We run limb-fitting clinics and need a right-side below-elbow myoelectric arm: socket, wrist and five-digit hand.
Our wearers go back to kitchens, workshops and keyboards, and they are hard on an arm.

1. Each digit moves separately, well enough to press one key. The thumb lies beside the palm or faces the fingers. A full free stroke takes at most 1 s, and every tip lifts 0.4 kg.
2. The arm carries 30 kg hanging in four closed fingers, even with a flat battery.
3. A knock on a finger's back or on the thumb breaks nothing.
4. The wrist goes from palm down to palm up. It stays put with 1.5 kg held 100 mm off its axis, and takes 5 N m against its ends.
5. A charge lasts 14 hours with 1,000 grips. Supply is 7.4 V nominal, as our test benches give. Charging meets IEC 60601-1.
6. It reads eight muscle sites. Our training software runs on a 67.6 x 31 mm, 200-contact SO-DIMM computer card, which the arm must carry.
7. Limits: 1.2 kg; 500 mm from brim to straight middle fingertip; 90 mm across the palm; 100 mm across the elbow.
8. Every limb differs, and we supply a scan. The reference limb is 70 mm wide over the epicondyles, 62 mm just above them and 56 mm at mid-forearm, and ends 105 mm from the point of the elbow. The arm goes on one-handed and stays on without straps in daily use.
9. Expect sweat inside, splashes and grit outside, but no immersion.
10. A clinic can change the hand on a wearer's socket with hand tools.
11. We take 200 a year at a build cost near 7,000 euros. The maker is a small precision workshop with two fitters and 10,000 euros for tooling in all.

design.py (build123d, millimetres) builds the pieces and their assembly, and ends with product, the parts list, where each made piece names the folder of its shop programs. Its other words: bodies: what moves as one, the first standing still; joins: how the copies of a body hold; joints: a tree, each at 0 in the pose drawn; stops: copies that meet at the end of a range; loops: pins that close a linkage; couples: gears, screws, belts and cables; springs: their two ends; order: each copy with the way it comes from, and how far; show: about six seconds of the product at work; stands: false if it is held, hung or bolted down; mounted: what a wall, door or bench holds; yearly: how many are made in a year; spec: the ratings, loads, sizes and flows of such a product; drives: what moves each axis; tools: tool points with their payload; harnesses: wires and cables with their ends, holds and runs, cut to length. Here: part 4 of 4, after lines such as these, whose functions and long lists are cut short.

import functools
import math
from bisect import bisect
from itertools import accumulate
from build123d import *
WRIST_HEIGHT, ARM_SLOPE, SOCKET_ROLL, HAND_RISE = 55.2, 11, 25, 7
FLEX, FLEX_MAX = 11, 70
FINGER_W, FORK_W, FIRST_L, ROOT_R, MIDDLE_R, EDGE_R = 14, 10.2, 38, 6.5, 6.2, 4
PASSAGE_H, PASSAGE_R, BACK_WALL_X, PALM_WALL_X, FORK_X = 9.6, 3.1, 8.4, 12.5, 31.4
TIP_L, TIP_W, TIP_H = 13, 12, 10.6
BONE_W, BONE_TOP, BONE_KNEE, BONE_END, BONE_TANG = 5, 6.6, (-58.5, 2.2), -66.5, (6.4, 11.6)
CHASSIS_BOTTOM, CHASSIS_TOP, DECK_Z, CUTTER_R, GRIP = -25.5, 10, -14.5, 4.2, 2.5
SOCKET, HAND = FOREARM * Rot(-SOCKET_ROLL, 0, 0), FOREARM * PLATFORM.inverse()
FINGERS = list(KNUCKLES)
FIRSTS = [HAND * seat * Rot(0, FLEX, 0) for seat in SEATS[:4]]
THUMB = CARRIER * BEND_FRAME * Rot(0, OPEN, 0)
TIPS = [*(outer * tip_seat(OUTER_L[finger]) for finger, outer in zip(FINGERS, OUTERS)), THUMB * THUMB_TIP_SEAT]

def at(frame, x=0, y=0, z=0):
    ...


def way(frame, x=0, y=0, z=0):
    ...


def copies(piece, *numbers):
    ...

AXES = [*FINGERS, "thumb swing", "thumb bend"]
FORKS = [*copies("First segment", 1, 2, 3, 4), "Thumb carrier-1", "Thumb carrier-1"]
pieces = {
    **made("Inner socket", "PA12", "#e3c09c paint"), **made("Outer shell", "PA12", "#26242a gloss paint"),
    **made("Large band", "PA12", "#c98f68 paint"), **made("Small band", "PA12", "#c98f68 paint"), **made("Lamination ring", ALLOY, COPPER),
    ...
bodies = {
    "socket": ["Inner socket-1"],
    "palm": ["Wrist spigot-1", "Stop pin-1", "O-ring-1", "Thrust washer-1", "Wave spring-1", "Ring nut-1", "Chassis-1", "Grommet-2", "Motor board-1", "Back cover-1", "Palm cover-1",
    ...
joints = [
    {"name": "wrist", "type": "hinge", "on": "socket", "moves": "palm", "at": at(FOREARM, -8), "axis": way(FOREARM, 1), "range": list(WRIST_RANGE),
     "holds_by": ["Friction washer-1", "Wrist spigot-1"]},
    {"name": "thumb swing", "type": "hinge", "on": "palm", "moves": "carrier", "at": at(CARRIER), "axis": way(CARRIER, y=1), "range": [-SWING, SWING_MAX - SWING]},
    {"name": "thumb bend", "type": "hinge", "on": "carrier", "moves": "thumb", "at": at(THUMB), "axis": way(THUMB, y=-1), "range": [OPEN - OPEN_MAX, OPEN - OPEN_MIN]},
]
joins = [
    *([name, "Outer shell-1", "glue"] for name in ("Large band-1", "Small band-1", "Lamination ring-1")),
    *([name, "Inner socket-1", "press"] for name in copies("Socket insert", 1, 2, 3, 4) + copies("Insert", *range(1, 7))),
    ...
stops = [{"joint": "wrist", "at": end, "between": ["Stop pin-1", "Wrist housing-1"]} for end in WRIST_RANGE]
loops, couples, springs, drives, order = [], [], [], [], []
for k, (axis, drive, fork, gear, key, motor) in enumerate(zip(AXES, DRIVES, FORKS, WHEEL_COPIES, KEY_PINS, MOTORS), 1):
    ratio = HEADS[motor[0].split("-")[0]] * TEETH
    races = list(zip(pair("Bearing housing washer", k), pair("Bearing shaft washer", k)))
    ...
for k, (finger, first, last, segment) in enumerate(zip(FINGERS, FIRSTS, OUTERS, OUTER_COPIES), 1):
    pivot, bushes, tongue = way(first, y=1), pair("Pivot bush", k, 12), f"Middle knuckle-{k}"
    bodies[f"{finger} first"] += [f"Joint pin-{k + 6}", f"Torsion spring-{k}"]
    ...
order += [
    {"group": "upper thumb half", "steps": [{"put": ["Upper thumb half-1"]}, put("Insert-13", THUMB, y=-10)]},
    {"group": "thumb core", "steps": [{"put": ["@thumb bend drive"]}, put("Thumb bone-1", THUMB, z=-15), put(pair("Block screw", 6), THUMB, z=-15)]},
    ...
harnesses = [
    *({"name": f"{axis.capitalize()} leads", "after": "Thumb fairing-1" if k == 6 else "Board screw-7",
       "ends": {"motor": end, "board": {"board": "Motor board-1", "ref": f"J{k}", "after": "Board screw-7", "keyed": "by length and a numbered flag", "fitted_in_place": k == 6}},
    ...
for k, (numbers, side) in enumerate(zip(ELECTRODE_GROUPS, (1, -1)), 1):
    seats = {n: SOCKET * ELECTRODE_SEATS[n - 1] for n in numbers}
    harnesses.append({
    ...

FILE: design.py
moves = [
    (0.5, {**dict.fromkeys(FINGERS, -FLEX), "thumb bend": -30}),
    (0.3, {"thumb swing": 25}),
    *((0.4, {**dict.fromkeys(FINGERS, -FLEX), "thumb swing": -10, finger: 18}) for finger in FINGERS),
    (0.9, {"little": 0, "thumb swing": 65, "thumb bend": -40, "wrist": -20}),
    (0.7, {"index": 33, "middle": 36, "ring": 10, "thumb bend": -14}),
    (0.7, {"index": 0, "middle": 0, "thumb swing": 0, "thumb bend": -35}),
    (0.9, {**dict.fromkeys(FINGERS, FLEX_MAX - FLEX), "thumb bend": 10, "wrist": 90 - SOCKET_ROLL}),
    (0.9, {**dict.fromkeys(AXES, 0), "wrist": 0}),
]

product = {
    "name": "Below-elbow myoelectric arm",
    "yearly": 200,
    "pieces": pieces, "bodies": bodies, "joins": joins, "joints": joints, "loops": loops, "couples": couples, "springs": springs, "drives": drives,
    # Each finger's wheel finds its zero against the link's eye, the thumb swing against the block's chin and the thumb bend against its skirt, just outside their ranges;
    # the thumb does so again when a stall out of place shows that a clutch has slipped
    "stops": stops,
    "tools": [{"on": name, "at": at(tip, z=TIP_L - 3), "payload_kg": 0.4} for name, tip in zip([*copies("Fingertip", 1, 2, 3, 4), "Thumb tip-1"], TIPS)],
    "harnesses": harnesses,
    "order": order,
    "show": [{"move": {**move, **{f"{finger} fold": 0 for finger in FINGERS}}, "seconds": seconds} for seconds, move in moves],
    "stands": False, "mounted": ["Inner socket-1"],  # worn on the forearm
    # Loads: 30 kg hanging in the crooks of four like fingers, a quarter in each; the whole of it as the chassis passes it on to the wrist, along the deck and square to it;
    # the push on the thumb at which its clutch slips; the other hand's twist against the wrist's stop
    "spec": {"grams": 1030, "volts": 7.4, "run_hours": 14,
             "loads": [{"on": FORKS[1], "newtons": 75, "way": way(FIRSTS[1], z=1), "at": at(FIRSTS[1], FORK_X - 2, 0, -MIDDLE_R)},
                       {"on": "Chassis-1", "newtons": 300, "way": way(HAND, 1), "at": at(HAND, 80, 0, DECK_Z)},
                       {"on": "Chassis-1", "newtons": 300, "way": way(HAND, z=1), "at": at(HAND, 80, 0, DECK_Z)},
                       {"on": "Thumb bone-1", "newtons": 38, "way": way(THUMB, z=1), "at": at(THUMB, BONE_END + 1, 0, BONE_TANG[0])},
                       {"joint": "wrist", "newton_metres": 5}]},
}
